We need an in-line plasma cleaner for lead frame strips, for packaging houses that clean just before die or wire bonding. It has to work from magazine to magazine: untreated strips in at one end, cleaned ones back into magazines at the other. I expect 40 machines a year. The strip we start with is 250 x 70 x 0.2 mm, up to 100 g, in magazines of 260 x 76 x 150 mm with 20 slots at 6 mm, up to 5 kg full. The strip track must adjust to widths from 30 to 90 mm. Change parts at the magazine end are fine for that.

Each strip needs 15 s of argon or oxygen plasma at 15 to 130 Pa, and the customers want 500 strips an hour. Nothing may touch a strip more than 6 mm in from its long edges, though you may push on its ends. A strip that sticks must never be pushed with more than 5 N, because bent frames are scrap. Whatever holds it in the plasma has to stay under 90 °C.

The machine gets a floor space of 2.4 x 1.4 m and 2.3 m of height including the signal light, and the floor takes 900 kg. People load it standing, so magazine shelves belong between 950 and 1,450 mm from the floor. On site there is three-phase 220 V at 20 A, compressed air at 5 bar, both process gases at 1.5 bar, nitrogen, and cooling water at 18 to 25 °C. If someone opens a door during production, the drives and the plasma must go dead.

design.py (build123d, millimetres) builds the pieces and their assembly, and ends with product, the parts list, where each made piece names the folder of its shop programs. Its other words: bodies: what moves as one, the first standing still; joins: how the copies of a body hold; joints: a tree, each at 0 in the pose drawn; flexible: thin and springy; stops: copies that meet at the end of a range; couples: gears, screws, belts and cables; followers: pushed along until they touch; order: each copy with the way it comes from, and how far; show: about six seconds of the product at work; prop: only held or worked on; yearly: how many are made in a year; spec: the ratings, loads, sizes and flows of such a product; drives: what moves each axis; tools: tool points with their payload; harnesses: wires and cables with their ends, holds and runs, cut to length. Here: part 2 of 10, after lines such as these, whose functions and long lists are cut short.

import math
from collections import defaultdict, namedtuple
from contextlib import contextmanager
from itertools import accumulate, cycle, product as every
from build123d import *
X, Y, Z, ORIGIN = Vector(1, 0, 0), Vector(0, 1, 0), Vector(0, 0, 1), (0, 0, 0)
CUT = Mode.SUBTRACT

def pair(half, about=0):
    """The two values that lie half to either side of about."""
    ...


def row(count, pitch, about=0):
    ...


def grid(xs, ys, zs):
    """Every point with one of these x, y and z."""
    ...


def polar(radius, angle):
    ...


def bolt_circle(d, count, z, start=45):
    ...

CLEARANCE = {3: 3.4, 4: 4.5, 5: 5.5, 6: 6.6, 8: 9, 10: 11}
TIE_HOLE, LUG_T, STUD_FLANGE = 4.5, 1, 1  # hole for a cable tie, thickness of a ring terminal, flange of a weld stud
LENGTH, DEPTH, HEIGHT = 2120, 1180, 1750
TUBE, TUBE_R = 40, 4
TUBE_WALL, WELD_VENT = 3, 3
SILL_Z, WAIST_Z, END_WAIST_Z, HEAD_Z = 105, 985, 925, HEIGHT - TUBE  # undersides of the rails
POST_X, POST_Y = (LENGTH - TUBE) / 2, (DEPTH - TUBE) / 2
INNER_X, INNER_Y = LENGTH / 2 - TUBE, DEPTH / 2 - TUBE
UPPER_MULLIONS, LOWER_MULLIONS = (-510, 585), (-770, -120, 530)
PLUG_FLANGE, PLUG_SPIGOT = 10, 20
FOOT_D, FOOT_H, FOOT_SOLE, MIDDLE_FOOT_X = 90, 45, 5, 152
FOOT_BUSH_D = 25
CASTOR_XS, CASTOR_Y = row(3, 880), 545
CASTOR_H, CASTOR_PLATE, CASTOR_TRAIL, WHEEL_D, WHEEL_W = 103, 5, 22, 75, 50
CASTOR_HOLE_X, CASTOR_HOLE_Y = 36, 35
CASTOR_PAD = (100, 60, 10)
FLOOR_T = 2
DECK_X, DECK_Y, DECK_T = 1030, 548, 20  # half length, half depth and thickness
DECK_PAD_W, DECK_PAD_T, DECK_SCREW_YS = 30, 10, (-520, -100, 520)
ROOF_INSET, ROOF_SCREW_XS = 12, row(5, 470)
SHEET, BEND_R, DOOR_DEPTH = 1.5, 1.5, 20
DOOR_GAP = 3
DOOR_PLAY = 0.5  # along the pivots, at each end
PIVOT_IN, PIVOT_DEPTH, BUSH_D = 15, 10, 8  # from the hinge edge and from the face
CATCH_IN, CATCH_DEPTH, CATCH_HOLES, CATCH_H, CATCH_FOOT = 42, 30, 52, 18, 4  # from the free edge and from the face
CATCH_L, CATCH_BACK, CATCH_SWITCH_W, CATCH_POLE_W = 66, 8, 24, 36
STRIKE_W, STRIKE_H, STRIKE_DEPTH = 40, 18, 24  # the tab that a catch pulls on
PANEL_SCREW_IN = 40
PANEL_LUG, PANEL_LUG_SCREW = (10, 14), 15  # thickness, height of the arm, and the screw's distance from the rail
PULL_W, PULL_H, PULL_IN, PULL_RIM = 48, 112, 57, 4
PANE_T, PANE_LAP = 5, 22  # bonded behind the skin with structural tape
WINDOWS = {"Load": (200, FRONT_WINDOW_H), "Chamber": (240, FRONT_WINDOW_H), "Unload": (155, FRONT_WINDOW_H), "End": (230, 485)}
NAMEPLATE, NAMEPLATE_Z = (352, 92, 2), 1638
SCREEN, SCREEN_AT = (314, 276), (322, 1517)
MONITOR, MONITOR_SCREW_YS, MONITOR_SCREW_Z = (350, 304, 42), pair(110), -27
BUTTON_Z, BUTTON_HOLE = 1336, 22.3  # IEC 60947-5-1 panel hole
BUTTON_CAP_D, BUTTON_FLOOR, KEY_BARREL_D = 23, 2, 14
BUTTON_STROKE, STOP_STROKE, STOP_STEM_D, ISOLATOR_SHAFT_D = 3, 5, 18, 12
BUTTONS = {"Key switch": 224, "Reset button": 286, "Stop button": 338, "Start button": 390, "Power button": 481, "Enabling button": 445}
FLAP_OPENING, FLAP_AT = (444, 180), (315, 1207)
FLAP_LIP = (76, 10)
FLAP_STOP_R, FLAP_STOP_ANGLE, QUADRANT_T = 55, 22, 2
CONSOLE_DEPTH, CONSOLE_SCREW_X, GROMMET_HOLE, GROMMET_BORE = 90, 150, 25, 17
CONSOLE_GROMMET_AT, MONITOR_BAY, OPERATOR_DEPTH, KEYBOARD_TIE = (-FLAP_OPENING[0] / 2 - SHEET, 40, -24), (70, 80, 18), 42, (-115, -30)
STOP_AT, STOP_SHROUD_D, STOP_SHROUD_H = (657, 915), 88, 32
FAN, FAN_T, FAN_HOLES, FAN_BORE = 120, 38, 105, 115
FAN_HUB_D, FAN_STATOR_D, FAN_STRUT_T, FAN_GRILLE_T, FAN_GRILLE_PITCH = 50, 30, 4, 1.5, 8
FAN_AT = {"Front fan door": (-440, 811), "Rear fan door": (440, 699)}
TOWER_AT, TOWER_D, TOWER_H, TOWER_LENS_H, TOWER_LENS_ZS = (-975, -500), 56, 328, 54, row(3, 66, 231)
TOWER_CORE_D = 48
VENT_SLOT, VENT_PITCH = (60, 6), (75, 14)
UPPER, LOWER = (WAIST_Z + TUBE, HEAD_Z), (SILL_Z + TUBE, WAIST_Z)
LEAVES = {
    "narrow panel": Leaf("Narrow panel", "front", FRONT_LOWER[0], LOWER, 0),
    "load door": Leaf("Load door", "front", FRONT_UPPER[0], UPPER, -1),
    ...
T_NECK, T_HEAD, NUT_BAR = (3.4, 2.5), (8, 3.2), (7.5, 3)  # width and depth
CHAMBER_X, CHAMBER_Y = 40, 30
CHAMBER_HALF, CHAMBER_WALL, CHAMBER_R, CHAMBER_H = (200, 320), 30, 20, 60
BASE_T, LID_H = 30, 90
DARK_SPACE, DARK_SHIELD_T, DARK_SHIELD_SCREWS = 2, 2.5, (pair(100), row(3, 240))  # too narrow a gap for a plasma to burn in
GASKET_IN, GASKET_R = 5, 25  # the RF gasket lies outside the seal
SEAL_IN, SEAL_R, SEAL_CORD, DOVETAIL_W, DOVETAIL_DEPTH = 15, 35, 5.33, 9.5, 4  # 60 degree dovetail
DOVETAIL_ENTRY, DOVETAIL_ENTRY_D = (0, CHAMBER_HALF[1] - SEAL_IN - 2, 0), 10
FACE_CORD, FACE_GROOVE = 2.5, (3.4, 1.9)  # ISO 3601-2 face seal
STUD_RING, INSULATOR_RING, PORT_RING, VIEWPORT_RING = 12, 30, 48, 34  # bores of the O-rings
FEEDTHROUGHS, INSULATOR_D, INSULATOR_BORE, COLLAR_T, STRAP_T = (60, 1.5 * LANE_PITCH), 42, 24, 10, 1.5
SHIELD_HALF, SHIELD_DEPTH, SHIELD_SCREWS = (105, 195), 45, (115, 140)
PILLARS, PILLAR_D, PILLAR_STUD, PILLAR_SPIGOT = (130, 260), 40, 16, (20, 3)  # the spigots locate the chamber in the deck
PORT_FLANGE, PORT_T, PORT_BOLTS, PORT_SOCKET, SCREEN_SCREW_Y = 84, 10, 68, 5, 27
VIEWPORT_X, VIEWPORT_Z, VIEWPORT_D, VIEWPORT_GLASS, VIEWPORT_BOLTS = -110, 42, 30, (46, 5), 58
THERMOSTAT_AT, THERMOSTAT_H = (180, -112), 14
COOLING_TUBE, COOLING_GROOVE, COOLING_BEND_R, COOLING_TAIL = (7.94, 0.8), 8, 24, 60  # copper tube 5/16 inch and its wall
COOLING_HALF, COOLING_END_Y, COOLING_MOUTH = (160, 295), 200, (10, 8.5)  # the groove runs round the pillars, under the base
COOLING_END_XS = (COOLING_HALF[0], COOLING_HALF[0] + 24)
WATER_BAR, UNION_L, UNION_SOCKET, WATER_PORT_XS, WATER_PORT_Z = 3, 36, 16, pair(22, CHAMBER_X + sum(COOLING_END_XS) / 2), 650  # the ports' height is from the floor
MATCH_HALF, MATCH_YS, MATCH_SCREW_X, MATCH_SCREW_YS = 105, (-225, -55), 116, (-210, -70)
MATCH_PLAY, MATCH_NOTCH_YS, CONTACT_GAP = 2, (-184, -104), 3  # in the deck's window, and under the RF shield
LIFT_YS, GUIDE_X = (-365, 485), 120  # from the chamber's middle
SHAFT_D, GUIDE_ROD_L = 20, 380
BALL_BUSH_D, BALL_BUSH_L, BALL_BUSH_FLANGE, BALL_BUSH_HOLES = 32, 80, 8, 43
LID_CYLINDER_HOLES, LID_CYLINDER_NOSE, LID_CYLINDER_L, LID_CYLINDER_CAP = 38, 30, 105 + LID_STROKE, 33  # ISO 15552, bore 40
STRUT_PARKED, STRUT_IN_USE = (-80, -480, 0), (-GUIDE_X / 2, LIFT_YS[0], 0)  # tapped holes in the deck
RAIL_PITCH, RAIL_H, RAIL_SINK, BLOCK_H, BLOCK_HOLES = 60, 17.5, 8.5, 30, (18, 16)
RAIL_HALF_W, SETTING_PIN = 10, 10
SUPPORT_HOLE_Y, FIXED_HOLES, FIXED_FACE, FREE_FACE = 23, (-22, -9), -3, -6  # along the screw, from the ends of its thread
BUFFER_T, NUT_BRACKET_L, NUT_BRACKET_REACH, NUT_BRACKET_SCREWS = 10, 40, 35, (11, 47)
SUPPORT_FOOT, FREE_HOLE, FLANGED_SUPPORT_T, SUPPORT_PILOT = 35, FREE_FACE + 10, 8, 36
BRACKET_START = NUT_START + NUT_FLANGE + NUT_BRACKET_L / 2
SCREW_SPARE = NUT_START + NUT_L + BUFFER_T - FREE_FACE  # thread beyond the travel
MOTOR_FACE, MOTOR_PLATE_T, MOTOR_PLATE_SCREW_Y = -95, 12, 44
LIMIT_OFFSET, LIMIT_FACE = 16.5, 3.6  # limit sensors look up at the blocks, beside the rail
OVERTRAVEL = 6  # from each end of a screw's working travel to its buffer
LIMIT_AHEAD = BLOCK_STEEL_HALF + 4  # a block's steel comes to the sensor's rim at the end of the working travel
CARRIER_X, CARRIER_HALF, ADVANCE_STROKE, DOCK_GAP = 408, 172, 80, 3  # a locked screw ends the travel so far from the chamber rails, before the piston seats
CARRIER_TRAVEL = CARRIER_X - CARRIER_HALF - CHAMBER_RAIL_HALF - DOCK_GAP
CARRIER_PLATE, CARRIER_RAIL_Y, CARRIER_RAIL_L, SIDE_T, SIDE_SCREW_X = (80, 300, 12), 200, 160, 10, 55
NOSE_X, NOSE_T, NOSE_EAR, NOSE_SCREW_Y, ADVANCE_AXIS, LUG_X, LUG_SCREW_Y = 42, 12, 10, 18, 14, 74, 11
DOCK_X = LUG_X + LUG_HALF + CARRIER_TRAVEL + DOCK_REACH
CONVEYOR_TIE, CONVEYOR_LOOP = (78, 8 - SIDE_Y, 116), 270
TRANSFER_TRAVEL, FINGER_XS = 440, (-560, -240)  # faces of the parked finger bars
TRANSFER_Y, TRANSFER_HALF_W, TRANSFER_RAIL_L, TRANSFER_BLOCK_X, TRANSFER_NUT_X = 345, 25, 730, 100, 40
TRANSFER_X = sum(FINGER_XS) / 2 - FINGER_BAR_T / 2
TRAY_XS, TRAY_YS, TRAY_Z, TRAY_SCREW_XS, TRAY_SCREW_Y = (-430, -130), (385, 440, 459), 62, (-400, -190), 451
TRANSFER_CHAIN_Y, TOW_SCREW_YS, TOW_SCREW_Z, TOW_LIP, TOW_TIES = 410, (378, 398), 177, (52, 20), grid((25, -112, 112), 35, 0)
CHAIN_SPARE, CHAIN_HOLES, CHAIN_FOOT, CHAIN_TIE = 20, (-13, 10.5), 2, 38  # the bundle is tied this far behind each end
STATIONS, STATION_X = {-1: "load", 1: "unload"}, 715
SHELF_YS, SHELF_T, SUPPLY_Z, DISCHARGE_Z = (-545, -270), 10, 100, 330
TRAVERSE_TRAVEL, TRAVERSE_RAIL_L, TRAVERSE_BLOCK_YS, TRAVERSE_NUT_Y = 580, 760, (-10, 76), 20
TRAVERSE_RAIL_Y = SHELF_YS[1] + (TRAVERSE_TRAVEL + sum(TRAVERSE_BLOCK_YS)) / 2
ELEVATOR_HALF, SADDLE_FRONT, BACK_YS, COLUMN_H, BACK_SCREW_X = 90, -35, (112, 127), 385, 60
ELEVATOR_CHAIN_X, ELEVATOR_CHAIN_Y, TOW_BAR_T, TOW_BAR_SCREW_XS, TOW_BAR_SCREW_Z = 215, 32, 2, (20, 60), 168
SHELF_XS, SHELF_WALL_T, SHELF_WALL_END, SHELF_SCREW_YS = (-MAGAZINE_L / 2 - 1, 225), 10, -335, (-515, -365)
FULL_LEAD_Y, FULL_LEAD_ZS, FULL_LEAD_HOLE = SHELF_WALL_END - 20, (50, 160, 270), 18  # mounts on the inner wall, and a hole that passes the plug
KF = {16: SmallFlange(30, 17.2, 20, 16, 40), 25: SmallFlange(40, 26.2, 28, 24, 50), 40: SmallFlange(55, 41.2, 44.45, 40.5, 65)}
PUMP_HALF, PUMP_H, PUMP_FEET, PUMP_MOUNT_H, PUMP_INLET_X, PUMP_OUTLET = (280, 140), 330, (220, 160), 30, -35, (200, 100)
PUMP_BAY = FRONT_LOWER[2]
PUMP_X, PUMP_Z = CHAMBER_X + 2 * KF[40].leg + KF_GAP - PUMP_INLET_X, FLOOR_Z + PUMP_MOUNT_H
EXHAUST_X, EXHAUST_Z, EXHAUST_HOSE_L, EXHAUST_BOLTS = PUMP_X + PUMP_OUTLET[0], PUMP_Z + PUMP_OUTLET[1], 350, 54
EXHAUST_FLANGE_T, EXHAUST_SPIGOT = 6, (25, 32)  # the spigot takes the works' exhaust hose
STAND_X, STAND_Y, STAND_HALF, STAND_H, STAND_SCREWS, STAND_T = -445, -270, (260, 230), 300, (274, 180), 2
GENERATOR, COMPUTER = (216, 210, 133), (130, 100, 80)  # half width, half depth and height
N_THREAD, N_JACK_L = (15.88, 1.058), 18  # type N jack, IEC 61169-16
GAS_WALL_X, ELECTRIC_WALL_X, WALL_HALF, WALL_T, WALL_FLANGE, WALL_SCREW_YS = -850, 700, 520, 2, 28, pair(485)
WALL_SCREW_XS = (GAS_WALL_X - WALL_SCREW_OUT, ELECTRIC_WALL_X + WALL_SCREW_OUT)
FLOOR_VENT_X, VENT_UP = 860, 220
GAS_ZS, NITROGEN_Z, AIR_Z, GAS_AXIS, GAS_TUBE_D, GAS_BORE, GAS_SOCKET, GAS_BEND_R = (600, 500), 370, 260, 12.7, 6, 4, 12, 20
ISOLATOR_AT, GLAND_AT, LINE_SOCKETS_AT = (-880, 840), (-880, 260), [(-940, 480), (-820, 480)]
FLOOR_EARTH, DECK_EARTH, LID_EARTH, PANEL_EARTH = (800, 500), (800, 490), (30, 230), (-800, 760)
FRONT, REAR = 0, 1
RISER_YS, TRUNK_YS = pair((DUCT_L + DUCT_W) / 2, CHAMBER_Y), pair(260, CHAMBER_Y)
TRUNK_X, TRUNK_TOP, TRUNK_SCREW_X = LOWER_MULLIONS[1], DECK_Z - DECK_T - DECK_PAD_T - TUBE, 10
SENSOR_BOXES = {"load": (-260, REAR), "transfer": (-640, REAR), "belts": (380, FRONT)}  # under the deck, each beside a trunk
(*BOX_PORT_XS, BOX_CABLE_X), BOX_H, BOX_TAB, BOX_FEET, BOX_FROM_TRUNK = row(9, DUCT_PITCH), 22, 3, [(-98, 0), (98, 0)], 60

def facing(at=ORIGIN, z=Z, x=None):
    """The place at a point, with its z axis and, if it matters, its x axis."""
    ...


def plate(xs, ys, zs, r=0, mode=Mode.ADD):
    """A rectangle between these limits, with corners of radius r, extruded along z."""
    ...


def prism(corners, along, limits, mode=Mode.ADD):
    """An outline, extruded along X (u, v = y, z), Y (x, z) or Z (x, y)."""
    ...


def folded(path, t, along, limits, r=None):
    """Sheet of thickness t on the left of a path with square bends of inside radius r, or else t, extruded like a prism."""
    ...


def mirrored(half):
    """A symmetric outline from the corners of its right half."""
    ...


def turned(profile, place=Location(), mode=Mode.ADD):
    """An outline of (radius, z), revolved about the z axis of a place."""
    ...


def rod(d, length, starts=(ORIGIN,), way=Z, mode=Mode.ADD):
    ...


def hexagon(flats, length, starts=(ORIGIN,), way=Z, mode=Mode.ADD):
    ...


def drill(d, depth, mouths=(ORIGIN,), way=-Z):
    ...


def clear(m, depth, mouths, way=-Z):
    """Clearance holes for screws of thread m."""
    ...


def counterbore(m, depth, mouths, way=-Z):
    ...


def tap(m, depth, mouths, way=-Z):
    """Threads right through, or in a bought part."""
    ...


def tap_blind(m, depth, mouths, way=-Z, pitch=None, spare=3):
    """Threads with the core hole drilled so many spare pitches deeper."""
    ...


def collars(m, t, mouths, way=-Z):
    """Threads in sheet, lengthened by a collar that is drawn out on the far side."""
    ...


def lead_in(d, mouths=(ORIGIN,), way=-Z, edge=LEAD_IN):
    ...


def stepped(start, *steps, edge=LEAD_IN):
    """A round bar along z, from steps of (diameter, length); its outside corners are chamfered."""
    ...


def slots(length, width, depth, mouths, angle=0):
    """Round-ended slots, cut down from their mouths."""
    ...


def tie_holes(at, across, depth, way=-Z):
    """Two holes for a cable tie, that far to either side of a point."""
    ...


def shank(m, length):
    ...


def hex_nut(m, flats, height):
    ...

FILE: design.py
def make_foot_nut():
    return hex_nut(16, 24, 8)


def make_earth_stud():
    with BuildPart() as stud:
        rod(12, STUD_FLANGE)
        rod(5, 16)
    return stud.part


# ======================================== Frame ========================================

SIDES = {"front": facing((0, -DEPTH / 2, 0), -Y, X), "right": facing((LENGTH / 2, 0, 0), X, Y), "rear": facing((0, DEPTH / 2, 0), Y, -X), "left": facing((-LENGTH / 2, 0, 0), -X, -Y)}


def strike(flange, along, middle):
    """A tab folded in from the edge of a pan's flange, which lies that far from the pan's middle."""
    path = [(flange, -2 * (BEND_R + SHEET)), (flange, -STRIKE_DEPTH), (flange - math.copysign(STRIKE_H, flange), -STRIKE_DEPTH)]
    folded(path[::-1] if flange > 0 else path, SHEET, along, pair(STRIKE_W / 2, middle))


def on_lugs(leaf):
    """The rear panels are screwed from outside, to lugs on the rails."""
    return leaf.side == "rear" and not leaf.hinge


def leaf_place(leaf):
    return SIDES[leaf.side] * Pos(sum(leaf.across) / 2, sum(leaf.heights) / 2)


def leaf_size(leaf):
    return leaf.across[1] - leaf.across[0] - 2 * DOOR_GAP, leaf.heights[1] - leaf.heights[0] - 2 * DOOR_GAP


def on_leaf(name, across, height, z=0):
    """A point of the cabinet's side, from the middle of that leaf's face."""
    return (across - sum(LEAVES[name].across) / 2, height - sum(LEAVES[name].heights) / 2, z)


def fixing_xs(leaf):
    """Where a door's pivots or a panel's screws stand along its top and bottom edges."""
    half = leaf_size(leaf)[0] / 2
    return (leaf.hinge * (half - PIVOT_IN),) if leaf.hinge else pair(half - PANEL_SCREW_IN)


def lug_screws(leaf):
    return grid(fixing_xs(leaf), pair(leaf_size(leaf)[1] / 2 + DOOR_GAP - PANEL_LUG_SCREW), 0)


def from_free_edge(leaf, distance):
    return -leaf.hinge * (leaf_size(leaf)[0] / 2 - distance)


def square_tube(length):
    with BuildSketch(Plane.YZ) as section:
        RectangleRounded(TUBE, TUBE, TUBE_R)
        RectangleRounded(TUBE - 2 * TUBE_WALL, TUBE - 2 * TUBE_WALL, TUBE_R - TUBE_WALL, mode=CUT)
    extrude(section.sketch, length / 2, both=True)


def plain_tube(length, vented=True):
    with BuildPart() as tube:
        square_tube(length)
        if vented:
            drill(WELD_VENT, TUBE_WALL, [(0, 0, -TUBE / 2)], Z)
    return tube.part


def frame_rail(side, underside):
    """A rail with y up and z outward, tapped for the leaves above and below it."""
    long, face = side in ("front", "rear"), TUBE / 2
    hand = -1 if side == "rear" else 1
    with BuildPart() as rail:
        square_tube(2 * (INNER_X if long else INNER_Y))
        for leaf in (leaf for leaf in LEAVES.values() if leaf.side == side and not on_lugs(leaf)):
            middle = sum(leaf.across) / 2
            fixings = [middle + x for x in fixing_xs(leaf)]
            if leaf.heights[0] == underside + TUBE:
                tap(5, TUBE_WALL, grid(fixings, face, face - PIVOT_DEPTH), -Y)
            if leaf.heights[1] == underside:
                tap(5, TUBE_WALL, grid(fixings, -face, face - PIVOT_DEPTH), Y)
                if leaf.hinge:
                    tap(4, TUBE_WALL, grid(pair(CATCH_HOLES / 2, middle + from_free_edge(leaf, CATCH_IN)), -face, face - CATCH_DEPTH), Y)
        if underside == HEAD_Z:
            tap(4, TUBE_WALL, grid(ROOF_SCREW_XS if long else 0, face, 0), -Y)
        if underside == SILL_Z and long:
            castor_xs = [hand * x for middle in CASTOR_XS for x in pair(CASTOR_HOLE_X, middle)]
            tap(6, TUBE_WALL, grid(castor_xs, -face, CASTOR_Y + CASTOR_HOLE_Y - POST_Y), Y)
            drill(FOOT_BUSH_D, TUBE, [(hand * MIDDLE_FOOT_X, face, 0)], -Y)
    return rail.part


def make_corner_post():
    return plain_tube(HEIGHT - SILL_Z - PLUG_FLANGE, vented=False)


def make_post_plug():
    spigot = TUBE / 2 - TUBE_WALL - 0.25
    with BuildPart() as plug:
        plate(pair(TUBE / 2), pair(TUBE / 2), (0, PLUG_FLANGE), TUBE_R)
        plate(pair(spigot), pair(spigot), (-PLUG_SPIGOT, 0), 3)
        tap(16, PLUG_FLANGE + PLUG_SPIGOT, [(0, 0, PLUG_FLANGE)])
    return plug.part


def make_front_sill():
    return frame_rail("front", SILL_Z)


def make_rear_sill():
    return frame_rail("rear", SILL_Z)


def make_end_sill():
    return frame_rail("right", SILL_Z)


def make_front_waist_rail():
    return frame_rail("front", WAIST_Z)


def make_rear_waist_rail():
    return frame_rail("rear", WAIST_Z)


def make_end_waist_rail():
    return frame_rail("right", END_WAIST_Z)


def make_front_head_rail():
    return frame_rail("front", HEAD_Z)


def make_rear_head_rail():
    return frame_rail("rear", HEAD_Z)


def make_end_head_rail():
    return frame_rail("right", HEAD_Z)


def make_lower_mullion():
    return plain_tube(LOWER[1] - LOWER[0])


def make_upper_mullion():
    return plain_tube(UPPER[1] - UPPER[0])


def make_cross_member():
    return plain_tube(2 * INNER_Y)


TRUNK_HOLES = grid(TRUNK_YS, pair(TRUNK_SCREW_X), -TUBE / 2)


def make_deck_member():
    with BuildPart() as member:
        square_tube(2 * INNER_Y)
        tap(4, TUBE_WALL, TRUNK_HOLES, Z)
    return member.part


def make_deck_pad():
    with BuildPart() as pad:
        plate(pair(DECK_PAD_W / 2), pair(INNER_Y - 10), (-DECK_PAD_T, 0))
        tap(8, DECK_PAD_T, grid(0, DECK_SCREW_YS, 0))
    return pad.part


PUMP_BEARER_HOLES = grid(pair(PUMP_FEET[0], PUMP_X - sum(PUMP_BAY) / 2), 0, TUBE / 2)


def make_pump_bearer():
    with BuildPart() as bearer:
        square_tube(PUMP_BAY[1] - PUMP_BAY[0])
        tap(8, TUBE_WALL, PUMP_BEARER_HOLES)
    return bearer.part


def make_castor_pad():
    length, width, t = CASTOR_PAD
    with BuildPart() as pad:
        plate(pair(length / 2), (0, width), (0, t))
        tap(6, t, grid(pair(CASTOR_HOLE_X), INNER_Y - CASTOR_Y + CASTOR_HOLE_Y, t))
    return pad.part


def make_panel_lug():
    """Stands on a rail behind a panel's flange, and reaches over it to the skin."""
    (t, arm), foot = PANEL_LUG, -DOOR_DEPTH - SHEET
    low, high = pair(arm / 2, PANEL_LUG_SCREW)
    with BuildPart() as lug:
        prism([(0, foot), (0, foot - t), (high, foot - t), (high, -SHEET), (low, -SHEET), (low, foot, 2)], X, pair(t / 2))
        tap_blind(5, 12, [(0, PANEL_LUG_SCREW, -SHEET)])
    return lug.part


def make_foot_bush():
    with BuildPart() as bush:
        stepped(0, (FOOT_BUSH_D - 0.1, TUBE))
        tap(16, TUBE, [(0, 0, TUBE)])
    return bush.part


def make_floor():
    with BuildPart() as floor:
        plate(pair(DECK_X), pair(DECK_Y), (-FLOOR_T, 0))
        clear(8, FLOOR_T, grid(pair(PUMP_FEET[0], PUMP_X), pair(PUMP_FEET[1], CHAMBER_Y), 0))
        collars(5, FLOOR_T, grid(WALL_SCREW_XS, WALL_SCREW_YS, 0) + grid(pair(STAND_SCREWS[0], STAND_X), pair(STAND_SCREWS[1], STAND_Y), 0))
        collars(5, FLOOR_T, placed(Pos(STAND_X, STAND_Y), case_feet(COMPUTER, 0)) + [(*FLOOR_EARTH, 0)])
        slots(*VENT_SLOT, FLOOR_T, grid(row(2, VENT_PITCH[0], FLOOR_VENT_X), row(24, VENT_PITCH[1]), 0))  # air inlet of the electrical bay
    return floor.part


def make_roof():
    with BuildPart() as roof:
        plate(pair(LENGTH / 2 - ROOF_INSET), pair(DEPTH / 2 - ROOF_INSET), (0, SHEET))
        for x, y in every(pair(POST_X), pair(POST_Y)):
            plate(pair(TUBE / 2 + 5, x), pair(TUBE / 2 + 5, y), (0, SHEET), 3, CUT)
        clear(4, SHEET, grid(ROOF_SCREW_XS, pair(POST_Y), SHEET) + grid(pair(POST_X), 0, SHEET))
        drill(BUTTON_HOLE, SHEET, [(*TOWER_AT, SHEET)])
    return roof.part


def make_lifting_eye():
    with BuildPart() as eye:
        shank(16, 27)
        turned([(0, 0), (17.5, 0), (17.5, 5), (4, 12), (0, 12)])
        with Locations(facing((0, 0, 32), Y)):
            Torus(24.5, 7)
    return eye.part


def make_foot_base():
    with BuildPart() as base:
        turned([(0, 0), (FOOT_D / 2 - 7, 0), (FOOT_D / 2 - 7, FOOT_SOLE), (FOOT_D / 2, FOOT_SOLE, 2), (FOOT_D / 2, 21, 12), (22, 39), (18, FOOT_H, 2), (0, FOOT_H)])
        drill(16, 15, [(0, 0, FOOT_H)])
    return base.part


def make_foot_stud():
    with BuildPart() as stud:
        rod(16, 106, [(0, 0, FOOT_H - 15)])
        hexagon(24, 18, [(0, 0, FOOT_H + 3)])
    return stud.part


def make_castor_fork():
    axle_z, cheek = WHEEL_D / 2 - CASTOR_H, WHEEL_W / 2 + 0.5
    with BuildPart() as fork:
        plate(pair(44), pair(44), (-CASTOR_PLATE, 0), 6)
        rod(72, 24, way=-Z)
        for side in (-1, 1):
            prism([(-24, -18), (-24, -30), (CASTOR_TRAIL - 6, axle_z - 13, 10), (CASTOR_TRAIL + 14, axle_z - 8, 10), (24, -18)], X, (side * cheek, side * (cheek + 4)))
        rod(12, 2 * cheek + 10, [(-cheek - 5, CASTOR_TRAIL, axle_z)], X)
        clear(6, CASTOR_PLATE, grid(pair(CASTOR_HOLE_X), pair(CASTOR_HOLE_Y), 0))
    return fork.part


def make_castor_wheel():
    with BuildPart() as wheel:
        Cylinder(WHEEL_D / 2, WHEEL_W)
        fillet(wheel.edges().filter_by(GeomType.CIRCLE), 5)
        Hole(6)
    return wheel.part


# ======================================== Doors and panels ========================================


def pan(width, height, depth=DOOR_DEPTH):
    """A sheet with its face on z = 0 and four flanges folded back."""
    corner = BEND_R + SHEET
    folded([(width / 2, -depth), (width / 2, 0), (-width / 2, 0), (-width / 2, -depth)], SHEET, Y, pair(height / 2 - corner))
    folded([(height / 2, -depth), (height / 2, 0), (-height / 2, 0), (-height / 2, -depth)], SHEET, X, pair(width / 2 - corner))


def leaf_pan(name):
    """A leaf's pan, with the holes for its pivots and pull, or for its screws. A door that serves either hand has a strike at both ends."""
    leaf = LEAVES[name]
    width, height = leaf_size(leaf)
    pan(width, height)
    if on_lugs(leaf):
        drill(CLEARANCE[6], SHEET, lug_screws(leaf))  # a size up, for the scatter of the weldment
    else:
        drill(BUSH_D, height, grid(fixing_xs(leaf), height / 2, -PIVOT_DEPTH), -Y)
    if leaf.hinge:
        opening((PULL_W - 2 * PULL_RIM, PULL_H - 2 * PULL_RIM), (from_free_edge(leaf, PULL_IN), 0))
        for hand in sorted({other.hinge for other in LEAVES.values() if other.piece == leaf.piece}):
            strike(hand * leaf.hinge * height / 2, X, from_free_edge(leaf, CATCH_IN))


def opening(size, at=ORIGIN, r=2):
    plate(pair(size[0] / 2, at[0]), pair(size[1] / 2, at[1]), (-SHEET, 0), r, CUT)


def plain_leaf(name, window=None):
    with BuildPart() as leaf:
        leaf_pan(name)
        if window:
            opening(WINDOWS[window])
    return leaf.part


def pane(window):
    with BuildPart() as sheet:
        plate(*(pair(size / 2 + PANE_LAP) for size in WINDOWS[window]), (-PANE_T, 0), 5)
    return sheet.part


def fan_door(name):
    x, y, _ = on_leaf(name, *FAN_AT[LEAVES[name].piece])
    with BuildPart() as door:
        leaf_pan(name)
        drill(FAN_BORE, SHEET, [(x, y, 0)])
        clear(4, SHEET, grid(pair(FAN_HOLES / 2, x), pair(FAN_HOLES / 2, y), 0))
    return door.part


def make_load_door():
    return plain_leaf("load door", "Load")


def make_chamber_door():
    return plain_leaf("chamber door", "Chamber")


def make_unload_door():
    return plain_leaf("unload door", "Unload")


def make_end_door():
    return plain_leaf("right front door", "End")


def make_control_door():
    height = leaf_size(LEAVES["control door"])[1]
    flap = on_leaf("control door", *FLAP_AT)
    with BuildPart() as door:
        leaf_pan("control door")
        opening(SCREEN, on_leaf("control door", *SCREEN_AT))
        opening(FLAP_OPENING, flap)
        drill(BUTTON_HOLE, SHEET, [on_leaf("control door", x, BUTTON_Z) for x in BUTTONS.values()])
        clear(3, height, grid(pair(CONSOLE_SCREW_X, flap[0]), height / 2, -PIVOT_DEPTH - 2), -Y)
    return door.part


def make_lower_door():
    return plain_leaf("generator door")


def make_stop_door():
    with BuildPart() as door:
        leaf_pan("stop door")
        drill(BUTTON_HOLE, SHEET, [on_leaf("stop door", *STOP_AT)])
    return door.part


def make_front_fan_door():
    return fan_door("front fan door")


def make_rear_fan_door():
    return fan_door("rear fan door")


def make_gas_door():
    return plain_leaf("rear gas door")


def make_service_door():
    return plain_leaf("right service door")


def make_narrow_panel():
    return plain_leaf("narrow panel")


def make_load_panel():
    return plain_leaf("load panel")


def make_unload_panel():
    return plain_leaf("unload panel")


def make_mains_panel():
    x, y, _ = on_leaf("mains panel", *ISOLATOR_AT)
    with BuildPart() as panel:
        leaf_pan("mains panel")
        drill(BUTTON_HOLE, SHEET, [(x, y, 0)] + [on_leaf("mains panel", *at) for at in LINE_SOCKETS_AT])
        drill(25.3, SHEET, [on_leaf("mains panel", *GLAND_AT)])
    return panel.part


def make_exhaust_panel():
    port = Vector(on_leaf("exhaust panel", -EXHAUST_X, EXHAUST_Z))
    with BuildPart() as panel:
        leaf_pan("exhaust panel")
        drill(EXHAUST_SPIGOT[0] + 2, SHEET, [port])
        clear(4, SHEET, [port + hole for hole in bolt_circle(EXHAUST_BOLTS, 3, 0, 90)])
        drill(12.3, SHEET, [on_leaf("exhaust panel", -x, WATER_PORT_Z) for x in WATER_PORT_XS])
        slots(*VENT_SLOT, SHEET, grid(row(6, VENT_PITCH[0]), row(14, VENT_PITCH[1], VENT_UP), 0))
    return panel.part


def make_vent_panel():
    with BuildPart() as panel:
        leaf_pan("vent panel")
        slots(*VENT_SLOT, SHEET, grid(row(6, VENT_PITCH[0]), row(14, VENT_PITCH[1], -VENT_UP), 0))
    return panel.part


def make_inlet_panel():
    with BuildPart() as panel:
        leaf_pan("inlet panel")
        drill(12.3, SHEET, [on_leaf("inlet panel", GAS_AXIS - GAS_WALL_X, z) for z in (*GAS_ZS, NITROGEN_Z, AIR_Z)])
    return panel.part


def make_load_pane():
    return pane("Load")


def make_chamber_pane():
    return pane("Chamber")


def make_unload_pane():
    return pane("Unload")


def make_end_pane():
    return pane("End")


def make_nameplate():
    with BuildPart() as sign:
        plate(pair(NAMEPLATE[0] / 2), pair(NAMEPLATE[1] / 2), (0, NAMEPLATE[2]), 2)
    return sign.part


def make_door_pull():
    half_w, half_h = PULL_W / 2 - PULL_RIM - 0.1, PULL_H / 2 - PULL_RIM - 0.1
    with BuildPart() as pull:
        plate(pair(PULL_W / 2), pair(PULL_H / 2), (0, 2.5), 5)
        chamfer(pull.edges().group_by(Axis.Z)[-1], 1)
        plate(pair(half_w), pair(half_h), (-16, 0), 2)
        prism(mirrored([(half_w, -8), (half_w + 0.6, -SHEET - 0.6), (half_w + 0.6, -SHEET)]), Y, pair(12))  # barbs
        plate(pair(half_w - 1.5), pair(half_h - 1.5), (-14.5, 0), 2, CUT)
        plate(pair(half_w - 5), pair(half_h - 4), (0, 2.5), 4, CUT)
    return pull.part


def flanged_bush(bore, flange):
    """Sits in the edge of a leaf, with its flange in the gap."""
    with BuildPart() as bush:
        rod(BUSH_D, SHEET)
        rod(13, flange, way=-Z)
        drill(bore, SHEET + flange, [(0, 0, SHEET)])
    return bush.part


def make_pivot_bush():
    return flanged_bush(6.1, DOOR_GAP - DOOR_PLAY)


def make_pivot_screw(shoulder=5):
    with BuildPart() as screw:
        shank(5, 8)
        rod(6, shoulder)
        rod(10, 4.5, [(0, 0, shoulder)])
        hexagon(3, 2.5, [(0, 0, shoulder + 4.5)], -Z, CUT)
    return screw.part


def make_panel_spacer():
    return flanged_bush(5.3, DOOR_GAP)


def make_door_catch():
    face = CATCH_DEPTH - STRIKE_DEPTH
    with BuildPart() as catch:
        plate(pair(CATCH_L / 2), (-CATCH_FOOT, 0), (-CATCH_BACK, face))
        plate(pair(CATCH_POLE_W / 2), (-CATCH_H, 0), (0, face))  # magnet and poles
        plate(pair(CATCH_SWITCH_W / 2), (-CATCH_H, 0), (-CATCH_BACK, 0))  # switch
        clear(4, CATCH_FOOT, grid(pair(CATCH_HOLES / 2), 0, 0), -Y)
    return catch.part


# ======================================== Controls, fans and signal tower ========================================

FLAP_W, FLAP_H = (size - 2 * DOOR_GAP for size in FLAP_OPENING)
FLAP_STOP = polar(FLAP_STOP_R, -FLAP_STOP_ANGLE)  # up and inward from the flap's pivot
FLAP_CATCH_HOLES = grid(FLAP_OPENING[0] / 2, pair(CATCH_HOLES / 2, on_leaf("control door", *FLAP_AT)[1] + FLAP_H / 2 - CATCH_IN), CATCH_DEPTH - CONSOLE_DEPTH)


def make_keyboard_flap():
    with BuildPart() as flap:
        pan(FLAP_W, FLAP_H)
        strike(-FLAP_W / 2, Y, FLAP_H / 2 - CATCH_IN)
        drill(BUSH_D, FLAP_W, [(FLAP_W / 2, PIVOT_IN - FLAP_H / 2, -PIVOT_DEPTH)], -X)
    return flap.part


def make_flap_lip():
    with BuildPart() as lip:
        plate(pair(FLAP_LIP[0] / 2), (-FLAP_LIP[1], DOOR_DEPTH - 2), (0, SHEET), 3)
    return lip.part


def make_flap_quadrant():
    """The flap's stay: x runs up the flap from its pivot and y outward. The slot's ends stop it shut and level."""
    with BuildPart() as quadrant:
        with BuildSketch():
            Circle(FLAP_STOP_R + 11)
            Polygon((9, 6), (9, -9), polar(120, -FLAP_STOP_ANGLE - 104), (120, -120), (120, 6), align=None, mode=Mode.INTERSECT)
            SlotArc(CenterArc((0, 0), FLAP_STOP_R, -FLAP_STOP_ANGLE - 89.9, 89.8, mode=Mode.PRIVATE), 6.3, mode=CUT)
        extrude(amount=QUADRANT_T / 2, both=True)
    return quadrant.part


def make_stay_screw():
    return make_pivot_screw(7)


def make_console_cover():
    """Shuts screen, buttons and keyboard off from the machine, and carries the flap's pivots; its z points into the cabinet."""
    width, height = FLAP_OPENING[0] + 2 * SHEET, leaf_size(LEAVES["control door"])[1] - 2 * SHEET
    pivot_y, pivot_z = on_leaf("control door", *FLAP_AT)[1] - FLAP_H / 2 + PIVOT_IN, PIVOT_DEPTH - CONSOLE_DEPTH
    with BuildPart() as cover:
        pan(width, height, CONSOLE_DEPTH - 3.5)
        drill(5.1, width, [(width / 2, pivot_y, pivot_z), (width / 2, pivot_y + FLAP_STOP[0], pivot_z - FLAP_STOP[1])], -X)
        tap(3, height, grid(pair(CONSOLE_SCREW_X), height / 2, pivot_z + 2), -Y)
        clear(4, SHEET, FLAP_CATCH_HOLES, X)
        drill(GROMMET_HOLE, SHEET, [CONSOLE_GROMMET_AT], X)
        tie_holes((*KEYBOARD_TIE, 0), X * 5, SHEET)
    return cover.part


def make_console_grommet():
    bore, neck = GROMMET_BORE / 2, GROMMET_HOLE / 2
    with BuildPart() as grommet:
        turned([(bore, 3), (neck + 3, 3), (neck + 3, 0), (neck, 0), (neck, -SHEET), (neck + 2, -SHEET), (neck, -SHEET - 3), (bore, -SHEET - 3)])
    return grommet.part


def make_keyboard():
    with BuildPart() as keyboard:
        plate(pair(185), pair(60), (0, 11), 5)
        with BuildSketch(Plane.XY.offset(11)):
            with Locations((-40, 0)), GridLocations(19, 19, 14, 5):
                Rectangle(16, 16)
        extrude(amount=3)
        plate((105, 175), pair(35), (10.5, 11), 3, CUT)
    return keyboard.part


def monitor_screws(x):
    return grid(x, MONITOR_SCREW_YS, MONITOR_SCREW_Z)


def make_monitor():
    width, height, depth = MONITOR
    with BuildPart() as monitor:
        plate(pair(width / 2), pair(height / 2), (-depth, 0), 3)
        plate((MONITOR_BAY[0], width / 2 - 15), (-height / 2, MONITOR_BAY[1] - height / 2), (-depth, MONITOR_BAY[2] - depth), mode=CUT)  # socket bay
        for out in (-X, X):
            tap(4, 9, monitor_screws(out.X * width / 2), -out)
    return monitor.part


def make_monitor_bracket():
    with BuildPart() as bracket:
        folded([(18, 0), (0, 0), (0, MONITOR_SCREW_Z - 9)], SHEET, Y, pair(MONITOR_SCREW_YS[1] + 15))
        clear(4, SHEET, monitor_screws(0), X)
    return bracket.part


def operator_body():
    """Threaded barrel and slim contact block of a 22 mm panel device."""
    rod(22, 14, way=-Z)
    plate(pair(8), pair(7), (-OPERATOR_DEPTH, -14), 2)


def push_button():
    with BuildPart() as button:
        turned([(0, 0), (14.75, 0), (14.75, 7), (13.5, 9), (0, 9)])
        drill(BUTTON_CAP_D + 0.2, 9, [(0, 0, BUTTON_FLOOR)], Z)
        operator_body()
    return button.part


def button_cap():
    with BuildPart() as cap:
        turned([(0, BUTTON_FLOOR + BUTTON_STROKE), (BUTTON_CAP_D / 2, BUTTON_FLOOR + BUTTON_STROKE), (BUTTON_CAP_D / 2, 13, 2), (0, 13)])
    return cap.part


def make_reset_cap():
    return button_cap()


def make_stop_cap():
    return button_cap()


def make_enabling_cap():
    return button_cap()


def make_start_cap():
    return button_cap()


def make_reset_button():
    return push_button()


def make_stop_button():
    return push_button()


def make_enabling_button():
    return push_button()


def make_start_button():
    return push_button()


def make_key_switch():
    with BuildPart() as switch:
        turned([(0, 0), (14.75, 0), (14.75, 5), (13, 7), (9, 7), (9, 11), (0, 11)])
        drill(KEY_BARREL_D + 0.1, 11, [(0, 0, BUTTON_FLOOR)], Z)
        operator_body()
    return switch.part


def make_key_barrel():
    with BuildPart() as barrel:
        rod(KEY_BARREL_D, 9, [(0, 0, BUTTON_FLOOR)])
        plate(pair(1), pair(5), (4, 11), mode=CUT)
    return barrel.part


def make_power_button():
    with BuildPart() as button:
        plate(pair(15), pair(29), (0, 8), 6)
        plate(pair(11), (6, 25), (8, 11), 3)
        operator_body()
    return button.part


def make_power_off_key():
    with BuildPart() as key:
        plate(pair(11), (-25, -2), (8, 12), 3)
    return key.part


def make_panel_nut():
    return hex_nut(22, 27, 6)


def make_emergency_stop():
    with BuildPart() as stop:
        rod(29.5, 11)
        drill(STOP_STEM_D + 0.2, 11, [(0, 0, BUTTON_FLOOR)], Z)
        operator_body()
    return stop.part


def make_mushroom_head():
    with BuildPart() as head:
        stem, neck = STOP_STEM_D / 2, BUTTON_FLOOR + STOP_STROKE
        turned([(0, neck), (stem, neck), (stem, 17), (20, 17), (20, 33, 8), (0, 33)])
    return head.part


def make_stop_shroud():
    r, bore = STOP_SHROUD_D / 2, BUTTON_HOLE / 2
    with BuildPart() as shroud:
        turned([(bore, 0), (r - 6, 0), (r, STOP_SHROUD_H), (r - 3, STOP_SHROUD_H), (r - 8.5, 2), (bore, 2)])
    return shroud.part


def make_fan():
    with BuildPart() as fan:
        plate(pair(FAN / 2), pair(FAN / 2), (-FAN_T, 0), 6)
        drill(FAN_BORE, FAN_T)
        rod(FAN_HUB_D, FAN_STRUT_T, way=-Z)
        rod(FAN_STATOR_D, FAN_T - 8, way=-Z)
        with Locations((0, 0, -FAN_STRUT_T / 2)), PolarLocations(41, 4, 45):
            Box(38, 5, FAN_STRUT_T)
        with BuildSketch(Plane.XY.offset(-FAN_T)) as grille:  # on the inlet side
            with GridLocations(FAN_GRILLE_PITCH, 0, FAN_BORE // FAN_GRILLE_PITCH, 1):
                Rectangle(FAN_GRILLE_T, FAN_BORE)
            Rectangle(FAN, 2 * FAN_GRILLE_T)
        extrude(grille.sketch, FAN_GRILLE_T)
        tap(4, FAN_T, grid(pair(FAN_HOLES / 2), pair(FAN_HOLES / 2), 0))
    return fan.part


def make_fan_impeller():
    with BuildPart() as impeller:
        rim, crown = -FAN_STRUT_T - 1, 2 * FAN_GRILLE_T - FAN_T
        turned([(0, crown), (FAN_HUB_D / 2, crown, 3), (FAN_HUB_D / 2, rim), (0, rim)])
        with Locations((0, 0, -FAN_T / 2 - 1)), PolarLocations(37, 5):
            Box(34, 32, 1.5, rotation=(40, 0, 0))  # blades
        drill(FAN_STATOR_D + 0.1, FAN_T - 8)
    return impeller.part


def make_fan_guard():
    eyes = grid(pair(FAN_HOLES / 2), pair(FAN_HOLES / 2), 0)
    with BuildPart() as guard:
        with BuildSketch():
            for angle in (45, 135):
                Rectangle(FAN_HOLES * math.sqrt(2), 2, rotation=angle)
        extrude(amount=2)
        with Locations((0, 0, 2.5)):
            for r in row(7, 8, 34):
                Torus(r, 0.9)
        rod(9, 2, eyes)
        clear(4, 2, eyes, Z)
    return guard.part


def make_tower_base():
    r = TOWER_D / 2
    with BuildPart() as base:
        turned([(0, 0), (r - 2, 0), (r - 2, 34), (r - 6, 36), (r - 6, 50), (r, 54), (r, TOWER_H, 2), (0, TOWER_H)])
        rod(22, 14, way=-Z)
        for z in row(4, 6, 106):  # buzzer slits
            turned([(r - 2, z), (r, z), (r, z + 2), (r - 2, z + 2)], mode=CUT)
        for low, high in (pair(TOWER_LENS_H / 2, z) for z in TOWER_LENS_ZS):  # the lenses sit between its rings
            turned([(TOWER_CORE_D / 2, low), (r, low), (r, high), (TOWER_CORE_D / 2, high)], mode=CUT)
    return base.part


def tower_lamp():
    with BuildPart() as lamp:
        Cylinder(TOWER_D / 2, TOWER_LENS_H)
        Hole(TOWER_CORE_D / 2)
    return lamp.part


def make_green_lamp():
    return tower_lamp()


def make_amber_lamp():
    return tower_lamp()


def make_red_lamp():
    return tower_lamp()


# ======================================== Deck ========================================


def carrier_place(side):
    """Conveyor (-1) or carrier (1) on the deck, its x toward the chamber."""
    return facing((CHAMBER_X + side * CARRIER_X, CHAMBER_Y, 0), Z, X * -side)


def station_x(side):
    return CHAMBER_X + side * STATION_X


def traverse_drive_place(side):
    """A screw drive's origin lies under the fixed end of its thread, and its x runs along the screw."""
    return facing((station_x(side) + side * (ELEVATOR_HALF + NUT_BRACKET_REACH), SHELF_YS[1] + TRAVERSE_NUT_Y - OVERTRAVEL - BRACKET_START, 0), Z, Y)


def traverse_limits(side, z):
    return grid(station_x(side) + LIMIT_OFFSET, (SHELF_YS[1] + TRAVERSE_BLOCK_YS[0] - LIMIT_AHEAD, SHELF_YS[1] + TRAVERSE_TRAVEL + TRAVERSE_BLOCK_YS[1] + LIMIT_AHEAD), z)


def transfer_limits(z):
    return grid(pair(TRANSFER_BLOCK_X + TRANSFER_TRAVEL / 2 + LIMIT_AHEAD, TRANSFER_RAIL_AT[0]), TRANSFER_RAIL_AT[1] - LIMIT_OFFSET, z)


def elevator_chain_place(side):
    return facing((station_x(side) + side * ELEVATOR_CHAIN_X, SHELF_YS[1] + ELEVATOR_CHAIN_Y + TRAVERSE_TRAVEL / 2, 0), Z, -Y)


def shelf_wall_xs(side):
    return [station_x(side) + side * x for x in (SHELF_XS[0] - SHELF_WALL_T / 2, SHELF_XS[1] + SHELF_WALL_T / 2)]


def rail_holes(length, z=0):
    return grid(row((length - 14) // RAIL_PITCH + 1, RAIL_PITCH), 0, z)


def setting_pins(length):
    """Reamed holes for the two pins that a rail is pushed against while it is screwed down."""
    return grid(pair(length / 2 - RAIL_PITCH / 2), RAIL_HALF_W + SETTING_PIN / 2, 0)

def chain_holes(z=0):
    return grid(CHAIN_HOLES[0], pair(CHAIN_HOLES[1]), z)


def placed(place, points):
    return [(place * Location(point)).position for point in points]


TRANSFER_RAIL_AT = (CHAMBER_X + TRANSFER_X + TRANSFER_TRAVEL / 2, CHAMBER_Y + TRANSFER_Y, 0)
TRANSFER_DRIVE_PLACE = facing((CHAMBER_X + TRANSFER_X + TRANSFER_NUT_X + TRANSFER_TRAVEL + OVERTRAVEL + BRACKET_START, TRANSFER_RAIL_AT[1] + TRANSFER_HALF_W + NUT_BRACKET_REACH, 0), Z, -X)
TRANSFER_CHAIN_PLACE = facing((TRANSFER_X + TRANSFER_TRAVEL / 2, TRANSFER_CHAIN_Y, TRAY_Z), Z, -X)  # its fixed end, from the chamber's middle
CABLE_HOLE_D, CABLE_HOLE_EDGE = 40, 2  # chamfered on both faces
CABLE_HOLES = {
    **{f"{name} elevator": (station_x(side) + side * ELEVATOR_CHAIN_X, TRUNK_YS[REAR] - 10) for side, name in STATIONS.items()},
    **{f"{name} pusher": (station_x(side) + 55, -470) for side, name in STATIONS.items()},
    **{name: (CHAMBER_X + side * CARRIER_X, CHAMBER_Y - side * 70) for side, name in ((-1, "conveyor"), (1, "carrier"))},
    **{f"{name} shelf": (shelf_wall_xs(side)[0] - side * 30, FULL_LEAD_Y) for side, name in STATIONS.items()},
    "lanes": (430, -320), "water": (CHAMBER_X + sum(COOLING_END_XS) / 2, CHAMBER_Y + COOLING_END_Y),
    "belts": (-350, -320), "transfer": (-28, 510), "lid": (220, 515), "coax": (245, -150), "matching": (220, -95), "console": (575, -510), "tower": (-495, -510),
}
LID_TIE, STOP_TIE, FAN_TIES = (280, 515), (ELECTRIC_WALL_X + 40, -532), list(every([925], pair(515)))
STRUT_HOLES = placed(Pos(CHAMBER_X, CHAMBER_Y), [STRUT_PARKED, STRUT_IN_USE])


def sensor_box_place(name):
    x, side = SENSOR_BOXES[name]
    return facing((x, TRUNK_YS[side] - math.copysign(BOX_FROM_TRUNK, TRUNK_YS[side]), -DECK_T), -Z, X)


def make_deck():
    chamber = Location((CHAMBER_X, CHAMBER_Y, 0))
    drives = [(TRANSFER_DRIVE_PLACE, TRANSFER_TRAVEL)] + [(traverse_drive_place(side), TRAVERSE_TRAVEL) for side in STATIONS]
    m4 = placed(chamber, grid(TRAY_SCREW_XS, TRAY_SCREW_Y, 0)) + [hole for name in SENSOR_BOXES for hole in placed(sensor_box_place(name), feet(BOX_FEET, z=-DECK_T))]
    m5 = placed(Location(TRANSFER_RAIL_AT), rail_holes(TRANSFER_RAIL_L)) + grid(WALL_SCREW_XS, WALL_SCREW_YS, 0) + [(*DECK_EARTH, 0)]
    m5 += placed(chamber, grid([x for rod_x in pair(GUIDE_X) for x in pair(BALL_BUSH_HOLES / 2, rod_x)], LIFT_YS, 0) + grid(pair(MATCH_SCREW_X), MATCH_SCREW_YS, 0))
    m6, pillars, pins = [], placed(chamber, grid(*map(pair, PILLARS), 0)), placed(Location(TRANSFER_RAIL_AT), setting_pins(TRANSFER_RAIL_L))
    for side in STATIONS:
        pins += placed(facing((station_x(side), TRAVERSE_RAIL_Y, 0), Z, Y), setting_pins(TRAVERSE_RAIL_L))
        pins += placed(carrier_place(side) * Pos(CARRIER_TRAVEL / 2, CARRIER_RAIL_Y), setting_pins(CARRIER_RAIL_L))
        m4 += placed(elevator_chain_place(side), chain_holes())
        m5 += placed(facing((station_x(side), TRAVERSE_RAIL_Y, 0), Z, Y), rail_holes(TRAVERSE_RAIL_L))
        m5 += placed(carrier_place(side), grid([x + NOSE_T / 2 for x in (NOSE_X, DOCK_X)], pair(NOSE_SCREW_Y), 0))
        for y in pair(CARRIER_RAIL_Y):
            m5 += placed(carrier_place(side) * Pos(CARRIER_TRAVEL / 2, y), rail_holes(CARRIER_RAIL_L))
    for place, travel in drives:
        m5 += placed(place, grid(MOTOR_FACE + MOTOR_PLATE_T / 2, pair(MOTOR_PLATE_SCREW_Y), 0))
        m6 += placed(place, grid((*FIXED_HOLES, travel + 2 * OVERTRAVEL + SCREW_SPARE + FREE_HOLE), pair(SUPPORT_HOLE_Y), 0))
    with BuildPart() as deck:
        plate(pair(DECK_X), pair(DECK_Y), (-DECK_T, 0), 10)
        for place, _ in drives:  # windows for the servo motors
            a, b = placed(place, [(MOTOR_FACE - 115, -36, 0), (MOTOR_FACE + 20, 36, 0)])
            plate((a.X, b.X), (a.Y, b.Y), (-DECK_T, 0), 8, CUT)
        drill(70, DECK_T, placed(chamber, [ORIGIN]))  # pump port
        half, (front, back), (near, far) = MATCH_HALF + MATCH_PLAY, (MATCH_YS[0] - MATCH_PLAY, MATCH_YS[1] + MATCH_PLAY), MATCH_NOTCH_YS
        window = [(-half, front), (half, front), (half, near), (half + N_JACK_L, near), (half + N_JACK_L, far), (half, far), (half, back), (-half, back)]
        prism([(CHAMBER_X + x, CHAMBER_Y + y, 8) for x, y in window], Z, (-DECK_T, 0), CUT)  # for the matching network and its sockets
        drill(35.2, DECK_T, placed(chamber, grid(0, LIFT_YS, 0)))  # collars of the lid cylinders
        drill(SHAFT_D + 4, DECK_T, placed(chamber, grid(pair(GUIDE_X), LIFT_YS, 0)))
        drill(CABLE_HOLE_D, DECK_T, feet(CABLE_HOLES.values()))
        for z, way in ((0, -Z), (-DECK_T, Z)):
            lead_in(CABLE_HOLE_D, feet(CABLE_HOLES.values(), z=z), way, CABLE_HOLE_EDGE)
        for side in STATIONS:
            tie_holes(*placed(elevator_chain_place(side), [(-CHAIN_TIE, 0, 0)]), X * 12, DECK_T)
            tie_holes(*placed(carrier_place(side), [(CONVEYOR_TIE[0], -side * CONVEYOR_TIE[1], 0)]), Y * 9, DECK_T)
        for at in (LID_TIE, STOP_TIE, *FAN_TIES):
            tie_holes((*at, 0), Y * 7, DECK_T)
        counterbore(8, DECK_T, grid(LOWER_MULLIONS, DECK_SCREW_YS, 0))
        counterbore(6, DECK_T, placed(chamber, grid(pair(LID_CYLINDER_HOLES / 2), [y for middle in LIFT_YS for y in pair(LID_CYLINDER_HOLES / 2, middle)], 0)))
        clear(10, DECK_T, pillars)
        drill(PILLAR_SPIGOT[0], PILLAR_SPIGOT[1] + 0.5, pillars)
        drill(SETTING_PIN, DECK_T, pins)
        clear(6, DECK_T, grid(shelf_wall_xs(-1) + shelf_wall_xs(1), SHELF_SCREW_YS, 0))
        tap(12, DECK_T, grid(pair(DECK_X - 60), pair(DECK_Y - 80), 0))  # for lifting eyes
        tap(10, DECK_T, STRUT_HOLES)
        tap(8, DECK_T, transfer_limits(0) + traverse_limits(-1, 0) + traverse_limits(1, 0))  # M8 x 1, limit sensors
        tap(6, DECK_T, m6)
        tap(5, DECK_T, m5)
        tap(4, DECK_T, m4)
    return deck.part


# ======================================== Chamber ========================================


def chamber_outline(inset, zs, r, mode=Mode.ADD):
    plate(pair(CHAMBER_HALF[0] - inset), pair(CHAMBER_HALF[1] - inset), zs, r, mode)


def along_rim(section, inset, r, mode=Mode.ADD):
    """Sweeps a section, drawn about the groove's mouth, round the chamber's rim."""
    half_x, half_y = (half - inset for half in CHAMBER_HALF)
    with BuildSketch() as rim:
        RectangleRounded(2 * half_x, 2 * half_y, r)
    path = rim.sketch.wire()
    sweep(Plane(path @ 0, x_dir=Z.cross(path % 0), z_dir=path % 0) * section, path, mode=mode)


def face_groove(bore, mouths, way=-Z):
    width, depth = FACE_GROOVE
    for mouth in mouths:
        turned([(bore / 2, 0), (bore / 2 + width, 0), (bore / 2 + width, depth), (bore / 2, depth)], facing(mouth, way), CUT)


def face_ring(bore):
    with BuildPart() as ring:
        Torus((bore + FACE_CORD) / 2, FACE_CORD / 2)
    return ring.part


def t_slot(x, top, half_length):
    (neck, neck_depth), (head, head_depth) = T_NECK, T_HEAD
    half = [(neck / 2, 0), (neck / 2, -neck_depth), (head / 2, -neck_depth), (head / 2, -neck_depth - head_depth)]
    prism([(x + u, top + v) for u, v in mirrored(half)], Y, pair(half_length), CUT)


def feedthroughs(z):
    return grid(pair(FEEDTHROUGHS[0]), pair(FEEDTHROUGHS[1]), z)


def cooling_path():
    """The corners of the cooling tube's way round the base."""
    (x, y), (first, last) = COOLING_HALF, COOLING_END_XS
    return [Vector(u, v, COOLING_GROOVE / 2 - BASE_T) for u, v in ((first, COOLING_END_Y), (x, -y), (-x, -y), (-x, y), (last, y), (last, COOLING_END_Y))]


def cooling_ends(z):
    return grid(COOLING_END_XS, COOLING_END_Y, z)


def cooling_corners():
    inlet, outlet = map(Vector, cooling_ends(-BASE_T - COOLING_TAIL))
    return [inlet, *cooling_path(), outlet]


def make_chamber_base():
    with BuildSketch() as dovetail:
        Trapezoid(DOVETAIL_W, DOVETAIL_DEPTH, 60, align=(Align.CENTER, Align.MAX))
    with BuildSketch() as groove:
        Rectangle(*FACE_GROOVE, align=(Align.CENTER, Align.MAX))
    with BuildSketch(Plane(cooling_ends(-BASE_T)[0], X, -Y)) as tube_bed:
        SlotCenterToCenter(COOLING_GROOVE, COOLING_GROOVE, rotation=90)
    with BuildLine() as tube_way:
        FilletPolyline(*cooling_path(), radius=COOLING_BEND_R)
    with BuildPart() as base:
        chamber_outline(0, (-BASE_T, 0), CHAMBER_R)
        sweep(tube_bed.sketch, tube_way.wire(), mode=CUT)
        drill(*COOLING_MOUTH, cooling_ends(-BASE_T), Z)
        along_rim(dovetail.sketch, SEAL_IN, SEAL_R, CUT)
        along_rim(groove.sketch, GASKET_IN, GASKET_R, CUT)
        drill(DOVETAIL_ENTRY_D, DOVETAIL_DEPTH, [DOVETAIL_ENTRY])  # entry for the dovetail cutter, vents the groove inward
        drill(KF[40].bore, BASE_T)
        drill(INSULATOR_BORE, BASE_T, feedthroughs(0))
        face_groove(INSULATOR_RING, feedthroughs(0))
        tap_blind(3, 7, grid(0, pair(SCREEN_SCREW_Y), 0))
        tap_blind(3, 8, grid(*DARK_SHIELD_SCREWS, 0))
        tap_blind(4, 8, [(*THERMOSTAT_AT, -BASE_T)], Z)
        tap_blind(6, 12, bolt_circle(PORT_BOLTS, 4, -BASE_T), Z)
        tap_blind(4, 10, grid(pair(SHIELD_SCREWS[0]), pair(SHIELD_SCREWS[1]), -BASE_T), Z)
        tap_blind(10, 18, grid(pair(PILLARS[0]), pair(PILLARS[1]), -BASE_T), Z)
    return base.part


def make_cooling_tube():
    """Bedded in its groove with heat-conducting epoxy; 2 l/min of water keep the base within 15 K of the supply."""
    (d, wall), corners = COOLING_TUBE, cooling_corners()
    with BuildPart() as tube:
        with BuildLine():
            start = corners[0]
            for before, corner, after in zip(corners, corners[1:], corners[2:]):
                arrival, departure = (corner - before).normalized(), (after - corner).normalized()
                straight = Line(start, corner - arrival * COOLING_BEND_R)
                start = corner + departure * COOLING_BEND_R
                TangentArc(straight @ 1, start, tangent=arrival)
            Line(start, corners[-1])
        with BuildSketch(Plane(corners[0])):
            Circle(d / 2)
            Circle(d / 2 - wall, mode=CUT)
        sweep()
    return tube.part


def make_water_union():
    """The tube ends at the origin."""
    with BuildPart() as union:
        hexagon(14, UNION_SOCKET)
        rod(14, UNION_L - UNION_SOCKET, way=-Z)
        drill(COOLING_TUBE[0], UNION_SOCKET, way=Z)
        drill(6, UNION_L - UNION_SOCKET)
        drill(8, UNION_SOCKET, [(0, 0, UNION_SOCKET - UNION_L)], Z)
    return union.part


VIEWPORT = facing((VIEWPORT_X, -CHAMBER_HALF[1], VIEWPORT_Z), -Y)
